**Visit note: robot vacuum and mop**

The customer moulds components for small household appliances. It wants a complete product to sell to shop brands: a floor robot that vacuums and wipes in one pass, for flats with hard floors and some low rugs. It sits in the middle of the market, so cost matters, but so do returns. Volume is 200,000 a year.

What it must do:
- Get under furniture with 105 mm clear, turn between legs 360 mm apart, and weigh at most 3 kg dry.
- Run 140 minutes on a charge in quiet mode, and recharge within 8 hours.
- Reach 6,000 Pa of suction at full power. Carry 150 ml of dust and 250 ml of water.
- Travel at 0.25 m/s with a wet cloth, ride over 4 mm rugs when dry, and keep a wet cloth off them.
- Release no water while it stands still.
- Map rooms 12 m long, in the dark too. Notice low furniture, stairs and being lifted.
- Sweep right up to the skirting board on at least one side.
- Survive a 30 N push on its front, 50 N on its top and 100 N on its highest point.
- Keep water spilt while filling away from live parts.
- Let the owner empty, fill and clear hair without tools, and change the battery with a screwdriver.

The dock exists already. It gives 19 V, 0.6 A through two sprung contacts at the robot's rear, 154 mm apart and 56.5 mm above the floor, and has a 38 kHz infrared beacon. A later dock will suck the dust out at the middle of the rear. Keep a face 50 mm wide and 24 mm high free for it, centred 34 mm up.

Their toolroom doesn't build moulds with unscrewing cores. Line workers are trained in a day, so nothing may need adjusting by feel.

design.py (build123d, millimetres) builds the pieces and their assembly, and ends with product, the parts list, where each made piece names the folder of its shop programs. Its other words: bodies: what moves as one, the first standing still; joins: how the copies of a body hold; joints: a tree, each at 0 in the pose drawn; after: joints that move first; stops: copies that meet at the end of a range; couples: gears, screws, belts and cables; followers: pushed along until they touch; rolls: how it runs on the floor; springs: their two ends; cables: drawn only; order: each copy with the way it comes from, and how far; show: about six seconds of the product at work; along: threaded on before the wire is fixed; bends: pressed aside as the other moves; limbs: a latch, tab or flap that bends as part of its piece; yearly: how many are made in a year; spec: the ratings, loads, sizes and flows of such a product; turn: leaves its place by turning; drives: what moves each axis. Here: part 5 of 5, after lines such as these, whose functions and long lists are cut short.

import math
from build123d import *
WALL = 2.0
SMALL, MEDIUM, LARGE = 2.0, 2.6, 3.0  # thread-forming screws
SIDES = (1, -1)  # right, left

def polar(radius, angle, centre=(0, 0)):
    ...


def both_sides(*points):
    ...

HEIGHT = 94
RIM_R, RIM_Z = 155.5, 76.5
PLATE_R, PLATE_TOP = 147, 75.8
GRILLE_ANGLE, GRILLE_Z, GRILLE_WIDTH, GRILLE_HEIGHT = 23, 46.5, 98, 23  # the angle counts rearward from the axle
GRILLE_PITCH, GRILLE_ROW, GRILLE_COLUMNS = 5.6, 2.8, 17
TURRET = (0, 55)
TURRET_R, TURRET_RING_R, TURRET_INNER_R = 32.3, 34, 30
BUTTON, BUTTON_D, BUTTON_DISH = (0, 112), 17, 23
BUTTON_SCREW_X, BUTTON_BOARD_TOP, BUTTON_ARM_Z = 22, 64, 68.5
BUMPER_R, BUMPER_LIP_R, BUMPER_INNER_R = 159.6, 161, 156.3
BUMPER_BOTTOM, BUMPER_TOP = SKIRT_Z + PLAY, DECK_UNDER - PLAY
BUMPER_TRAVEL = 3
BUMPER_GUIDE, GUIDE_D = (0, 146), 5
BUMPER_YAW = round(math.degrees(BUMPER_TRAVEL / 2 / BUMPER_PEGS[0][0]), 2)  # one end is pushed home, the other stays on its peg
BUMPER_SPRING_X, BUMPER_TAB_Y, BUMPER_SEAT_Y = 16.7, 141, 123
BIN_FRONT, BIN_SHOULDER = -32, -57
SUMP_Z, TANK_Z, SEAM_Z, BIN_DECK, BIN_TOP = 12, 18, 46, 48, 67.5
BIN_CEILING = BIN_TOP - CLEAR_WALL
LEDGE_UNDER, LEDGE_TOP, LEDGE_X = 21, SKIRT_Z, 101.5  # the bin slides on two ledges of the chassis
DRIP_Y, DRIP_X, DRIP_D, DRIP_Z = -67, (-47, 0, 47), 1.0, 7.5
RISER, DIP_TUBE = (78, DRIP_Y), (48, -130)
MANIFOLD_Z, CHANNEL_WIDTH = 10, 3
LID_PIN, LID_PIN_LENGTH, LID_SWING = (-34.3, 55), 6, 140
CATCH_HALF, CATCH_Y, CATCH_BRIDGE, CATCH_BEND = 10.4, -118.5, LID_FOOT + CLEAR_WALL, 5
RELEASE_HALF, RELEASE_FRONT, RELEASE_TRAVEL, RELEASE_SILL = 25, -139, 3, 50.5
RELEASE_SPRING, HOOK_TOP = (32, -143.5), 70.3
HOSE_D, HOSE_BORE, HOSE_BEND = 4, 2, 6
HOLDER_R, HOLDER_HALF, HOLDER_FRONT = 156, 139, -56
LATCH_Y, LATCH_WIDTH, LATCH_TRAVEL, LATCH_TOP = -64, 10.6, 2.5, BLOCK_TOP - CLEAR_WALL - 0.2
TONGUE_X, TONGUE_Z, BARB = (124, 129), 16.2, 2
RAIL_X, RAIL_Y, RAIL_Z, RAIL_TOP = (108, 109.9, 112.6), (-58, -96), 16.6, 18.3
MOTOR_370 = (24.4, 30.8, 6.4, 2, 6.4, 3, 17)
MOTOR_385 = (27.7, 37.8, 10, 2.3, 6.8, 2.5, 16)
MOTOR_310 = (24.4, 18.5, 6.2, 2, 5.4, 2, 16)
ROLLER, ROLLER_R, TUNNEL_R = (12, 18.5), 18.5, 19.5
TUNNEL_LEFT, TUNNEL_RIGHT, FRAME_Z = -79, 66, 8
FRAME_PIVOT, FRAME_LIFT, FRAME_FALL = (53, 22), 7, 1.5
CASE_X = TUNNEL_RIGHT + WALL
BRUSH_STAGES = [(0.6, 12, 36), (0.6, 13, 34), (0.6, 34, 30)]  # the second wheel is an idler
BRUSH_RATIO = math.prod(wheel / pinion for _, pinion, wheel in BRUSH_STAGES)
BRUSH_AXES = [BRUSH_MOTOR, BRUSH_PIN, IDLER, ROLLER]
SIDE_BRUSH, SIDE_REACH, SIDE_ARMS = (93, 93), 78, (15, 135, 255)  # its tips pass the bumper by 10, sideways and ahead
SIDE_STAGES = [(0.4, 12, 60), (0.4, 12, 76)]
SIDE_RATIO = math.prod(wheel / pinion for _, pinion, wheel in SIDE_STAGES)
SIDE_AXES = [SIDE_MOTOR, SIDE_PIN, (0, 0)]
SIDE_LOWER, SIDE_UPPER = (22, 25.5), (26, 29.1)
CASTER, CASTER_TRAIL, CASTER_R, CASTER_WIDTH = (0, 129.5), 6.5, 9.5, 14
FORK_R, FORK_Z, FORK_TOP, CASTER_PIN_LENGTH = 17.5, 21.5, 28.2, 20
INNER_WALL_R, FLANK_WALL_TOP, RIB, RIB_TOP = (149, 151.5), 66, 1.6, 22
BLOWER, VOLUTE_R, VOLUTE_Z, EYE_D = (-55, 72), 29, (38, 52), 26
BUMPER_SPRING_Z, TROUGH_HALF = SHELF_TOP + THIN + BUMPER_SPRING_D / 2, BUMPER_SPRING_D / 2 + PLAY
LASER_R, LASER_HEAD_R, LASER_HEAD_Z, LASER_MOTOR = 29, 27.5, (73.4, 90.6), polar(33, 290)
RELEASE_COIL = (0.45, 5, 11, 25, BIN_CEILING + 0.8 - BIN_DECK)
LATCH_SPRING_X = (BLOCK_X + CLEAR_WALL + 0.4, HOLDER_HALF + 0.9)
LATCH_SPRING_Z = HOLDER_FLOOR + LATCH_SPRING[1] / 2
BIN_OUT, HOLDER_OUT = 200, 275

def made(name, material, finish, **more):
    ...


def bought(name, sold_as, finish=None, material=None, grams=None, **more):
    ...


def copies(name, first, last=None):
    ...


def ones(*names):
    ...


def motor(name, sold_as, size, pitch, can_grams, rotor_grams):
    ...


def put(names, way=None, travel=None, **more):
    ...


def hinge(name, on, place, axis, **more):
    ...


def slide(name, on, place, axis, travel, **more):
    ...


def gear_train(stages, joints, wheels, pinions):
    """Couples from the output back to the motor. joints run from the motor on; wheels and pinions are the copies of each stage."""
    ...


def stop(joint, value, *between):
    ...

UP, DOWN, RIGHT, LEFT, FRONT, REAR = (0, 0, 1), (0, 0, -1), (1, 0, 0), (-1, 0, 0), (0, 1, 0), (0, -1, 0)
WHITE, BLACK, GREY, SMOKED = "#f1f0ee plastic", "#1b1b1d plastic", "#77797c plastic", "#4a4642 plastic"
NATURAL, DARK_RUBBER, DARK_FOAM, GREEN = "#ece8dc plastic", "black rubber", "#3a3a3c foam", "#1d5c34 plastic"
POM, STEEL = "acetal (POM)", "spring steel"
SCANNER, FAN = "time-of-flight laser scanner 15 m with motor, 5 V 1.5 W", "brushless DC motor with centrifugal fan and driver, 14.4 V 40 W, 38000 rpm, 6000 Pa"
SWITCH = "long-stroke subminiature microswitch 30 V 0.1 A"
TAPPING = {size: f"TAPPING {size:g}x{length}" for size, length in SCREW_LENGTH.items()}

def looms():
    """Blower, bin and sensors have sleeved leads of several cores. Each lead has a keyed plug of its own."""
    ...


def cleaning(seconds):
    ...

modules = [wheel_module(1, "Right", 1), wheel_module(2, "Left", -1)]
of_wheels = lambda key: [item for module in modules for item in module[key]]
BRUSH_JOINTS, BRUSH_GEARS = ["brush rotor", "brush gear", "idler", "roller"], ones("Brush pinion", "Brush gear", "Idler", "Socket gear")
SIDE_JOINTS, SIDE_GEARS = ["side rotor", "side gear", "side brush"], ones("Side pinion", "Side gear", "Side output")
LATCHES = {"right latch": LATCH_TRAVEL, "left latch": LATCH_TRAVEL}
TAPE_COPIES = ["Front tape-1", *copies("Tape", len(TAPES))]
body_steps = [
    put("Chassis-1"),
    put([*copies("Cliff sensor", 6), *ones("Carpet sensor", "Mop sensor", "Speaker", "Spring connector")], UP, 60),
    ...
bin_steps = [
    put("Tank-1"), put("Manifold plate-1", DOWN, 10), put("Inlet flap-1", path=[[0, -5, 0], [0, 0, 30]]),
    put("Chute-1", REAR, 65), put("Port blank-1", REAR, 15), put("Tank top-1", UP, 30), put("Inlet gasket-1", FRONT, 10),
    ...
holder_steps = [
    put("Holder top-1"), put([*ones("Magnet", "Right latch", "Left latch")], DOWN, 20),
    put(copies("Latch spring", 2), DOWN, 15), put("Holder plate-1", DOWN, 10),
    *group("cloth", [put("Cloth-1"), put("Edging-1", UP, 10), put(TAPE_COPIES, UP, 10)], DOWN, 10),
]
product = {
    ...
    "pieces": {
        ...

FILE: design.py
        **made("Holder plate", "PC", SMOKED), **made("Holder top", "PC", SMOKED), **made("Right latch", POM, BLACK), **made("Left latch", POM, BLACK),
        **made("Latch spring", "stainless steel 304", "steel"), **made("Cloth", "fabric", "#2aa3e0 fabric"), **made("Front tape", "fabric", "#e8e8e8 fabric"),
        **bought("Laser base", SCANNER, BLACK, "ABS", 38), **bought("Laser head", SCANNER, "#0c0c0e plastic", "PC", 22),
        **bought("Blower", FAN, GREY, "ABS", 115), **bought("Impeller", FAN, NATURAL, "PC", 35),
        **motor("Wheel", "DC motor 370, 12 V 2 W, knurled shaft, rear shaft", MOTOR_370, 0.5, 36, 17),
        **motor("Brush", "DC motor 385, 14.4 V 8 W, knurled shaft", MOTOR_385, 0.45, 54, 26),
        **motor("Side", "DC motor 310, 12 V 0.6 W, knurled shaft", MOTOR_310, 0.4, 20, 8),
        **bought("Battery", "lithium-ion battery pack 4S 18650, 14.4 V 3200 mAh, with protection board and thermistor", "#1f66c9 plastic", "PVC", 200),
        **bought("Pump", "diaphragm water pump 5 V 0.5 W, 80 ml/min", "#8fc4de plastic", "PP", 12),
        **bought("Drop switch", SWITCH, BLACK, "PA6", 0.5), **bought("Switch plunger", SWITCH, "#c0281e plastic", "PA6", 0.05),
        **bought("Range sensor", "PSD infrared range sensor 3.3 V, analogue output", BLACK, "ABS", 1.5), **bought("Cliff sensor", "infrared cliff sensor 3.3 V", BLACK, "PC", 2),
        **bought("Light barrier", "slotted photo interrupter 3.3 V", BLACK, "PC", 0.6),
        **bought("Carpet sensor", "ultrasonic floor sensor 300 kHz 5 V", "aluminium", "aluminium", 3),
        **bought("Mop sensor", "Hall switch module 3.3 V", GREEN, "FR4", 0.5), **bought("Speaker", "speaker 20 mm, 8 ohm 1 W", "steel", "steel", 3),
        **bought("Spring connector", "spring-pin connector, 6 poles, 2 A, pin half", BLACK, "PA6", 1.5),
        **bought("Contact block", "spring-pin connector, 6 poles, 2 A, pad half", BLACK, "PA6", 1),
        **bought("Dock receiver", "infrared receiver module 38 kHz 5 V, potted, with lead", BLACK, "PC", 0.6),
        **bought("Battery socket", "latching connector, 3 poles, 8 A, panel half", NATURAL, "PA6", 1),
        **bought("Battery plug", "latching connector, 3 poles, 8 A, lead half", NATURAL, "PA6", 0.8),
        **bought("Encoder disc", "ferrite ring magnet 10 x 2 x 2, eight poles", "#303032 plastic", "ferrite", 0.7), **bought("Magnet", "MAGNET 6x2"),
        **bought("Grommet", "rubber mounting grommet 8 x 4 x 4", DARK_RUBBER, "rubber"),
        **bought("Grommet sleeve", "flanged eyelet 7 x 4 x 4", "zinc steel", "steel"),
        **bought("Cable clip", "self-adhesive cable clip 14 x 10 x 8", NATURAL, "PA6"),
        **bought("Suction hose", "silicone hose 2 x 4", "#7fc6ee rubber", "silicone", tube=HOSE_D),
        **bought("Feed hose", "silicone hose 2 x 4", "#7fc6ee rubber", "silicone", tube=HOSE_D),
        **bought("Riser hose", "silicone hose 2 x 4", "#7fc6ee rubber", "silicone", tube=HOSE_D),
        **bought("Check valve", "sprung in-line check valve for 2 mm hose, opens at 3 kPa", NATURAL, "PP", 0.5),
        **bought("Filter", "pleated HEPA filter in a flanged frame 113 x 63 x 9", "#f4f4f2 plastic", "paper", 10),
        **bought("Mesh", "nylon mesh pre-filter 106 x 56", GREY, "PA6", 3),
        **bought("Bristle strip", "nylon strip brush", BLACK, "PA6", 2), **bought("Tuft", "nylon bristle bundle", BLACK, "PA6", 0.4),
        **bought("Tape", "hook-and-loop fastener 20 mm, both halves", "#e8e8e8 fabric", "fabric"),
        **bought("Edging", "binding tape", "#f2f2f2 fabric", "fabric"),
        **bought("Bearing outer", "BEARING 683"), **bought("Bearing inner", "BEARING 683"), **bought("Caster clip", "DIN6799 3.2"),
        **bought("Caster pin", "ISO2338 2x20"),
        **{f"{name} pin": {"bought": f"pin with a knurled end, {size}", "finish": "steel", "material": "stainless steel 304"}
           for name, size in (("Pivot", "3 x 30"), ("Frame", "3 x 10"), ("Roller", "3 x 10"), ("Gear", "2 x 14"),
                              ("Short", "2 x 12"), ("Lid", "2 x 6"))},
        # these four kinds are set with thread locker
        **bought("Wheel motor screw", "ISO7045 M3x5"), **bought("Brush motor screw", "ISO7045 M2.5x5"),
        **bought("Side motor screw", "ISO7045 M2x4"), **bought("Hub screw", "ISO7045 M2x6"),
        **{f"{name} screw": {"bought": TAPPING[SMALL]} for name in ("Arm", "Case cover", "Sensor")},
        **{f"{name} screw": {"bought": TAPPING[MEDIUM]} for name in ("Turret", "Laser", "Button", "Carrier",
            "Board", "Battery", "Duct", "Exhaust", "Cap", "Case", "Side", "Cover")},
        **{f"{name} screw": {"bought": TAPPING[LARGE]} for name in ("Shell", "Housing", "Blower")},
    },
    "bodies": {
        "frame": ones("Chassis"),
        **modules[0]["bodies"], **modules[1]["bodies"],
        "caster": ones("Caster fork", "Caster stem", "Caster clip", "Caster pin"),
        "caster roller": ones("Caster roller"),
        "brush frame": [*ones("Brush housing", "Brush case", "Brush case cover", "Brush motor", "Guard", "Scraper", "Idle cap", "Bearing outer"),
                        *copies("Frame pin", 2),
                        *copies("Case screw", 2), *copies("Case cover screw", 3), *copies("Brush motor screw", 2), *copies("Short pin", 2)],
        "roller": [*ones("Socket gear", "Roller core", "Roller sleeve", "Drive plug", "Idle plug", "Roller pin", "Roller felt", "Bearing inner"),
                   *copies("Bristle strip", 2)],
        "idler": ones("Idler"), "brush gear": ones("Brush gear"), "brush rotor": ones("Brush rotor", "Brush pinion"),
        "side brush": [*ones("Side output", "Brush hub", "Side felt"), *copies("Tuft", 3)],
        "side gear": ones("Side gear"), "side rotor": ones("Side rotor", "Side pinion"),
        "laser": ones("Laser head"), "impeller": ones("Impeller"), "bumper": ones("Bumper", "Window"),
        "bin": [*ones("Tank", "Tank top", "Manifold plate", "Bin cover", "Lid gasket", "Mesh", "Sponge", "Filter", "Filter gasket", "Fill plug",
                      "Chute", "Port blank", "Inlet flap", "Inlet gasket", "Contact block", "Pump", "Suction hose", "Feed hose",
                      "Riser hose", "Check valve"), *copies("Dock receiver", 2),
                *copies("Cover screw", 3), *copies("Lid pin", 2), *copies("Charging plate", 2), *copies("Release spring", 2)],
        "lid": ones("Lid"), "release": ones("Release"),
        "mop holder": [*ones("Holder plate", "Holder top", "Magnet", "Cloth", "Edging"), *TAPE_COPIES, *copies("Latch spring", 2)],
        "right latch": ones("Right latch"), "left latch": ones("Left latch"),
    },
    # the top plate, the window, the speaker, the clip and the gaskets are bonded by adhesive tape; the chute is solvent-cemented
    "joins": [
        *of_wheels("joins"),
        *[[*ones(a, b), "glue"] for a, b in (("Top plate", "Shell"), ("Window", "Bumper"), ("Battery pad", "Chassis"),
                                             ("Muffler", "Exhaust tray"), ("Nozzle gasket", "Blower"), ("Eye gasket", "Blower"), ("Mouth gasket", "Air duct"),
                                             ("Scraper", "Guard"), ("Lid gasket", "Tank top"), ("Chute", "Tank"), ("Inlet flap", "Tank"),
                                             ("Speaker", "Chassis"), ("Magnet", "Holder top"), ("Battery socket", "Chassis"),
                                             ("Cable clip", "Air duct"), ("Inlet gasket", "Tank"), ("Filter gasket", "Filter"),
                                             ("Drive plug", "Roller core"), ("Idle plug", "Roller core"), ("Bearing outer", "Idle cap"))],
        *[[*ones(a, b), "weld"] for a, b in (("Duct cover", "Air duct"), ("Exhaust hood", "Exhaust tray"), ("Tank top", "Tank"),
                                             ("Manifold plate", "Tank"), ("Holder top", "Holder plate"))],
        *[[*ones(a, b), "press"] for a, b in (("Battery plug", "Battery socket"), ("Caster stem", "Caster fork"),
                                              ("Brush pinion", "Brush rotor"), ("Side pinion", "Side rotor"), ("Roller pin", "Idle plug"),
                                              ("Bearing inner", "Roller pin"), ("Fill plug", "Tank top"), ("Port blank", "Chute"),
                                              ("Suction hose", "Pump"), ("Suction hose", "Tank top"), ("Feed hose", "Pump"),
                                              ("Feed hose", "Check valve"), ("Riser hose", "Check valve"), ("Riser hose", "Tank top"))],
        *[[name, "Sensor board-1", "solder"] for name in copies("Range sensor", 9) + copies("Light barrier", 2)],
        *[[name, "Brush housing-1", "press"] for name in copies("Frame pin", 2)],
        *[[name, "Brush case-1", "press"] for name in copies("Short pin", 2)], ["Short pin-3", "Side case-1", "press"],
        *[[name, "Roller core-1", "glue"] for name in copies("Bristle strip", 2)], ["Roller sleeve-1", "Roller core-1", "overmould"],
        *[[name, "Brush hub-1", "glue"] for name in copies("Tuft", 3)],
        *[[name, "Tank top-1", "press"] for name in copies("Lid pin", 2)],
        *[[name, "Bin cover-1", "glue"] for name in copies("Charging plate", 2)],
        ["Caster pin-1", "Caster fork-1", "snap"], ["Guard-1", "Brush housing-1", "snap"], ["Brush hub-1", "Side output-1", "snap"],
        *[[name, "Holder plate-1", "glue"] for name in TAPE_COPIES], *[[name, "Cloth-1", "sew"] for name in TAPE_COPIES + ones("Edging")],
    ],
    "joints": [
        *of_wheels("joints"),
        hinge("caster", "frame", (*CASTER, FORK_TOP), UP),
        hinge("caster roller", "caster", (0, CASTER[1] - CASTER_TRAIL, CASTER_R), LEFT),
        hinge("brush frame", "frame", (0, *FRAME_PIVOT), LEFT, range=[-FRAME_FALL, FRAME_LIFT], holds_by="load", lifted=True),  # it lies on the floor by its roller
        *[hinge(name, "brush frame", (CASE_X, *place), LEFT) for name, place in reversed(list(zip(BRUSH_JOINTS, BRUSH_AXES)))],
        *[hinge(name, "frame", (SIDE_BRUSH[0] + x, SIDE_BRUSH[1] + y, SIDE_LOWER[1]), UP) for name, (x, y) in reversed(list(zip(SIDE_JOINTS, SIDE_AXES)))],
        hinge("laser", "frame", (*TURRET, LASER_HEAD_Z[0]), UP),
        hinge("impeller", "frame", (*BLOWER, VOLUTE_Z[0]), UP),
        {**slide("bumper", "frame", (*BUMPER_GUIDE, BUMPER_TOP - WALL / 2), REAR, BUMPER_TRAVEL), "type": "turn-slide", "about": list(UP),
         "range": {"slide": [0, BUMPER_TRAVEL], "turn": [-BUMPER_YAW, BUMPER_YAW]}, "after": {"bumper.slide": BUMPER_TRAVEL / 2}},
        slide("mop holder", "frame", (0, HOLDER_FRONT, RAIL_Z), REAR, HOLDER_OUT, comes_out=True, after=LATCHES),
        *[slide(name, "mop holder", (side * TONGUE_X[1], LATCH_Y, LATCH_SPRING_Z), (-side, 0, 0), LATCH_TRAVEL) for name, side in zip(LATCHES, SIDES)],
        slide("bin", "frame", (0, BIN_SHOULDER, LEDGE_TOP), REAR, BIN_OUT, comes_out=True,
              after={**LATCHES, "mop holder": HOLDER_OUT, "release": RELEASE_TRAVEL}),
        slide("release", "bin", (0, RELEASE_SPRING[1], BIN_CEILING), DOWN, RELEASE_TRAVEL),
        hinge("lid", "bin", (0, *LID_PIN), LEFT, range=[0, LID_SWING], holds_by=ones("Lid", "Bin cover"),
              after={**LATCHES, "mop holder": HOLDER_OUT, "release": RELEASE_TRAVEL, "bin": BIN_OUT, "lid catch": CATCH_BEND}),
    ],
    "limbs": [
        {"name": "lid catch", "of": "Lid-1", "box": [[-CATCH_HALF - 1, CATCH_Y - 2, CATCH_BRIDGE + 0.7], [CATCH_HALF + 1, CATCH_Y + 3, BIN_TOP + 1]],
         "at": [0, CATCH_Y + 0.8, CATCH_BRIDGE + 0.7], "axis": LEFT, "range": [0, CATCH_BEND]},
        {"name": "button", "of": "Button-1", "box": [[-BUTTON_D, -BUTTON_D, BUTTON_BOARD_TOP], [BUTTON_SCREW_X - 5, BUTTON_D, RIM_Z]],
         "at": [BUTTON_SCREW_X - 5, 0, BUTTON_ARM_Z + 0.5], "axis": REAR, "range": [0, 1.6]},
    ],
    "stops": [
        *of_wheels("stops"),
        stop("brush frame", -FRAME_FALL, *ones("Brush housing", "Chassis")), stop("brush frame", FRAME_LIFT, *ones("Brush housing", "Air duct")),
        stop("bumper.slide", 0, *ones("Bumper", "Shell")), stop("bumper.slide", BUMPER_TRAVEL, *ones("Bumper", "Chassis")),
        stop("release", 0, *ones("Release", "Bin cover")), stop("release", RELEASE_TRAVEL, *ones("Release", "Tank top")),
        *[stop(name, value, f"{name.capitalize()}-1", "Holder top-1") for name in LATCHES for value in (0, LATCH_TRAVEL)],
    ],
    # teeth, pins and hubs get a PAO grease for plastics before each gear case is closed
    "couples": [*of_wheels("couples"), *gear_train(BRUSH_STAGES, BRUSH_JOINTS, BRUSH_GEARS[1:], BRUSH_GEARS),
                *gear_train(SIDE_STAGES, SIDE_JOINTS, SIDE_GEARS[1:], SIDE_GEARS)],
    "followers": of_wheels("followers"),
    "springs": [
        *of_wheels("springs"),
        *[{"copy": name, "from": ["frame", [side * BUMPER_SPRING_X, BUMPER_SEAT_Y, BUMPER_SPRING_Z]],
           "to": ["bumper", [side * BUMPER_SPRING_X, BUMPER_TAB_Y, BUMPER_SPRING_Z]]}
          for name, side in zip(copies("Bumper spring", 2), SIDES)],
        *[{"copy": name, "from": ["bin", [*place, BIN_DECK]], "to": ["release", [*place, BIN_DECK + RELEASE_COIL[4]]]}
          for name, place in zip(copies("Release spring", 2), both_sides(RELEASE_SPRING))],
        *[{"copy": name, "from": ["mop holder", [side * LATCH_SPRING_X[0], LATCH_Y, LATCH_SPRING_Z]],
           "to": [latch_body, [side * LATCH_SPRING_X[1], LATCH_Y, LATCH_SPRING_Z]]}
          for name, latch_body, side in zip(copies("Latch spring", 2), LATCHES, SIDES)],
    ],
    "bends": [ones("Suction duct", "Brush housing")],
    "drives": [
        *of_wheels("drives"),
        {"joint": "roller", "by": ones("Brush motor", "Brush rotor"), "rated": 0.05, "peak": 0.25, "speed": round(9000 * 6 / BRUSH_RATIO)},
        {"joint": "side brush", "by": ones("Side motor", "Side rotor"), "rated": 0.025, "peak": 0.1, "speed": round(5700 * 6 / SIDE_RATIO)},
        {"joint": "laser", "by": ones("Laser base", "Laser head"), "rated": 0.003, "peak": 0.008, "speed": 6 * 360},
        # 30 W at the shaft; at 91 m/s the impeller's rim makes 0.6 x 1.2 x 91 x 91 = 6,000 Pa
        {"joint": "impeller", "by": ones("Blower", "Impeller"), "rated": 0.0075, "peak": 0.012, "speed": 38000 * 6},
    ],
    "rolls": {"along": FRONT, "wheels": [["right wheel", "Tyre-1"], ["left wheel", "Tyre-2"], ["caster roller", "Caster roller-1"]]},
    # Rails: the dock gives 19 V, 0.6 A through the bin's plates and the spring connector to a BQ24610, which charges the pack by itself (0.5 A, 16.8 V,
    #   with precharge, thermistor and timer), and through a diode to the two converters, so that the robot wakes on its dock even with a flat pack.
    #   The pack gives 14.4 V, 5 A through an 8.5 A plug, fuse F1 and the main switch Q7, which the button closes and the controller holds; off, under 0.1 mA flows.
    #   The TPS5430 makes 5 V, 1.5 A for laser, pump, carpet sensor, dock receivers and amplifier; the AP63203 makes 3.3 V, 0.6 A for controller, radio and the other sensors.
    # The controller pulses the 12 V motors so that they never see more than that on average.
    # Wheel motors, 0.2 A, limited to 0.53 A: a DRV8870 each; their encoders and drop switches go to controller inputs (sockets "right wheel", "left wheel").
    # Roller 0.6 A (3 A stalled) and side brush 0.1 A (0.4 A stalled): a low-side FET, a diode, a shunt that shows a jam and a resettable fuse each ("brush motor", "side motor").
    # Pump, 0.1 A: a low-side FET and a diode; dock receivers: inputs ("bin").
    # Blower, 2.8 A on two cores a pole: its own driver, with speed input and tacho ("blower"). Laser: serial port ("laser"). Speaker: amplifier ("speaker"). Mop sensor: input ("mop").
    # Rear cliff sensors: inputs, the right one's beside the mop sensor's and the left one's beside the left wheel's.
    # Range sensors: one channel each of a MAX11617 converter on the I2C bus; front cliff sensors, light barriers and carpet sensor: inputs;
    #   all by way of the sensor board ("sensors"). Button and lamp: input and output ("button").
    # There is no emergency stop: the button, a drop switch or a cliff signal makes the controller switch off all drives, and its watchdog opens the main switch if it hangs.
    "cables": looms(),
    # the sprung catches of bin and holder give way on their ramps
    "order": [
        {"group": "robot", "steps": [{"group": "body", "steps": body_steps}, *bin_steps,
                                     put("@body", FRONT, 140, aside={"Release-1": [0, 0, -RELEASE_TRAVEL]})]},
        *holder_steps,
        put("@robot", FRONT, 120, aside={"Right latch-1": [-LATCH_TRAVEL, 0, 0], "Left latch-1": [LATCH_TRAVEL, 0, 0]}),
    ],
    "show": [
        {"move": {**cleaning(2), "roll": 300, "brush frame": FRAME_LIFT / 2}, "seconds": 2, "steady": True},
        {"move": {**cleaning(2.1), "bumper.slide": BUMPER_TRAVEL / 2, "bumper.turn": -BUMPER_YAW, "brush frame": 0}, "seconds": 0.1, "steady": True},
        {"move": {**cleaning(2.2), "bumper.slide": BUMPER_TRAVEL, "bumper.turn": 0}, "seconds": 0.1, "steady": True},
        {"move": {**cleaning(3), "roll": 220, "bumper.slide": 0, "caster": 180}, "seconds": 0.8, "steady": True},
        {"move": {**LATCHES, "release": RELEASE_TRAVEL}, "seconds": 0.3},
        {"move": {"mop holder": HOLDER_OUT}, "seconds": 0.9},
        {"move": {"bin": BIN_OUT}, "seconds": 0.9},
        {"move": {"lid catch": CATCH_BEND}, "seconds": 0.2},
        {"move": {"lid": 100}, "seconds": 0.8},
    ],

    # 19 W is the mean draw in the quiet mode, for which the run time is given
    "spec": {
        "size": [None, 320, HEIGHT], "grams": 2600, "volts": 14.4, "watts": 19, "run_hours": 2.33,
        "flows": [
            {"of": "water", "bar": 0.2, "in": [*DIP_TUBE, TANK_Z + 5], "out": [DRIP_X[1], DRIP_Y, MANIFOLD_Z - 1], "bore": 1},
            {"of": "air", "bar": 0.06, "in": [0, ROLLER[0] - 14, FRAME_Z], "out": [*polar(INNER_WALL_R[1], 180 + GRILLE_ANGLE), GRILLE_Z + GRILLE_ROW]},
        ],
        "loads": [{"on": "Bumper-1", "newtons": 30, "way": REAR, "at": [0, BUMPER_LIP_R, 26]},
                  {"on": "Top plate-1", "newtons": 50, "way": DOWN, "at": [0, 0, PLATE_TOP]},
                  {"on": "Turret cover-1", "newtons": 100, "way": DOWN, "at": [TURRET[0], TURRET[1] + TURRET_INNER_R, HEIGHT]}],
    },
}
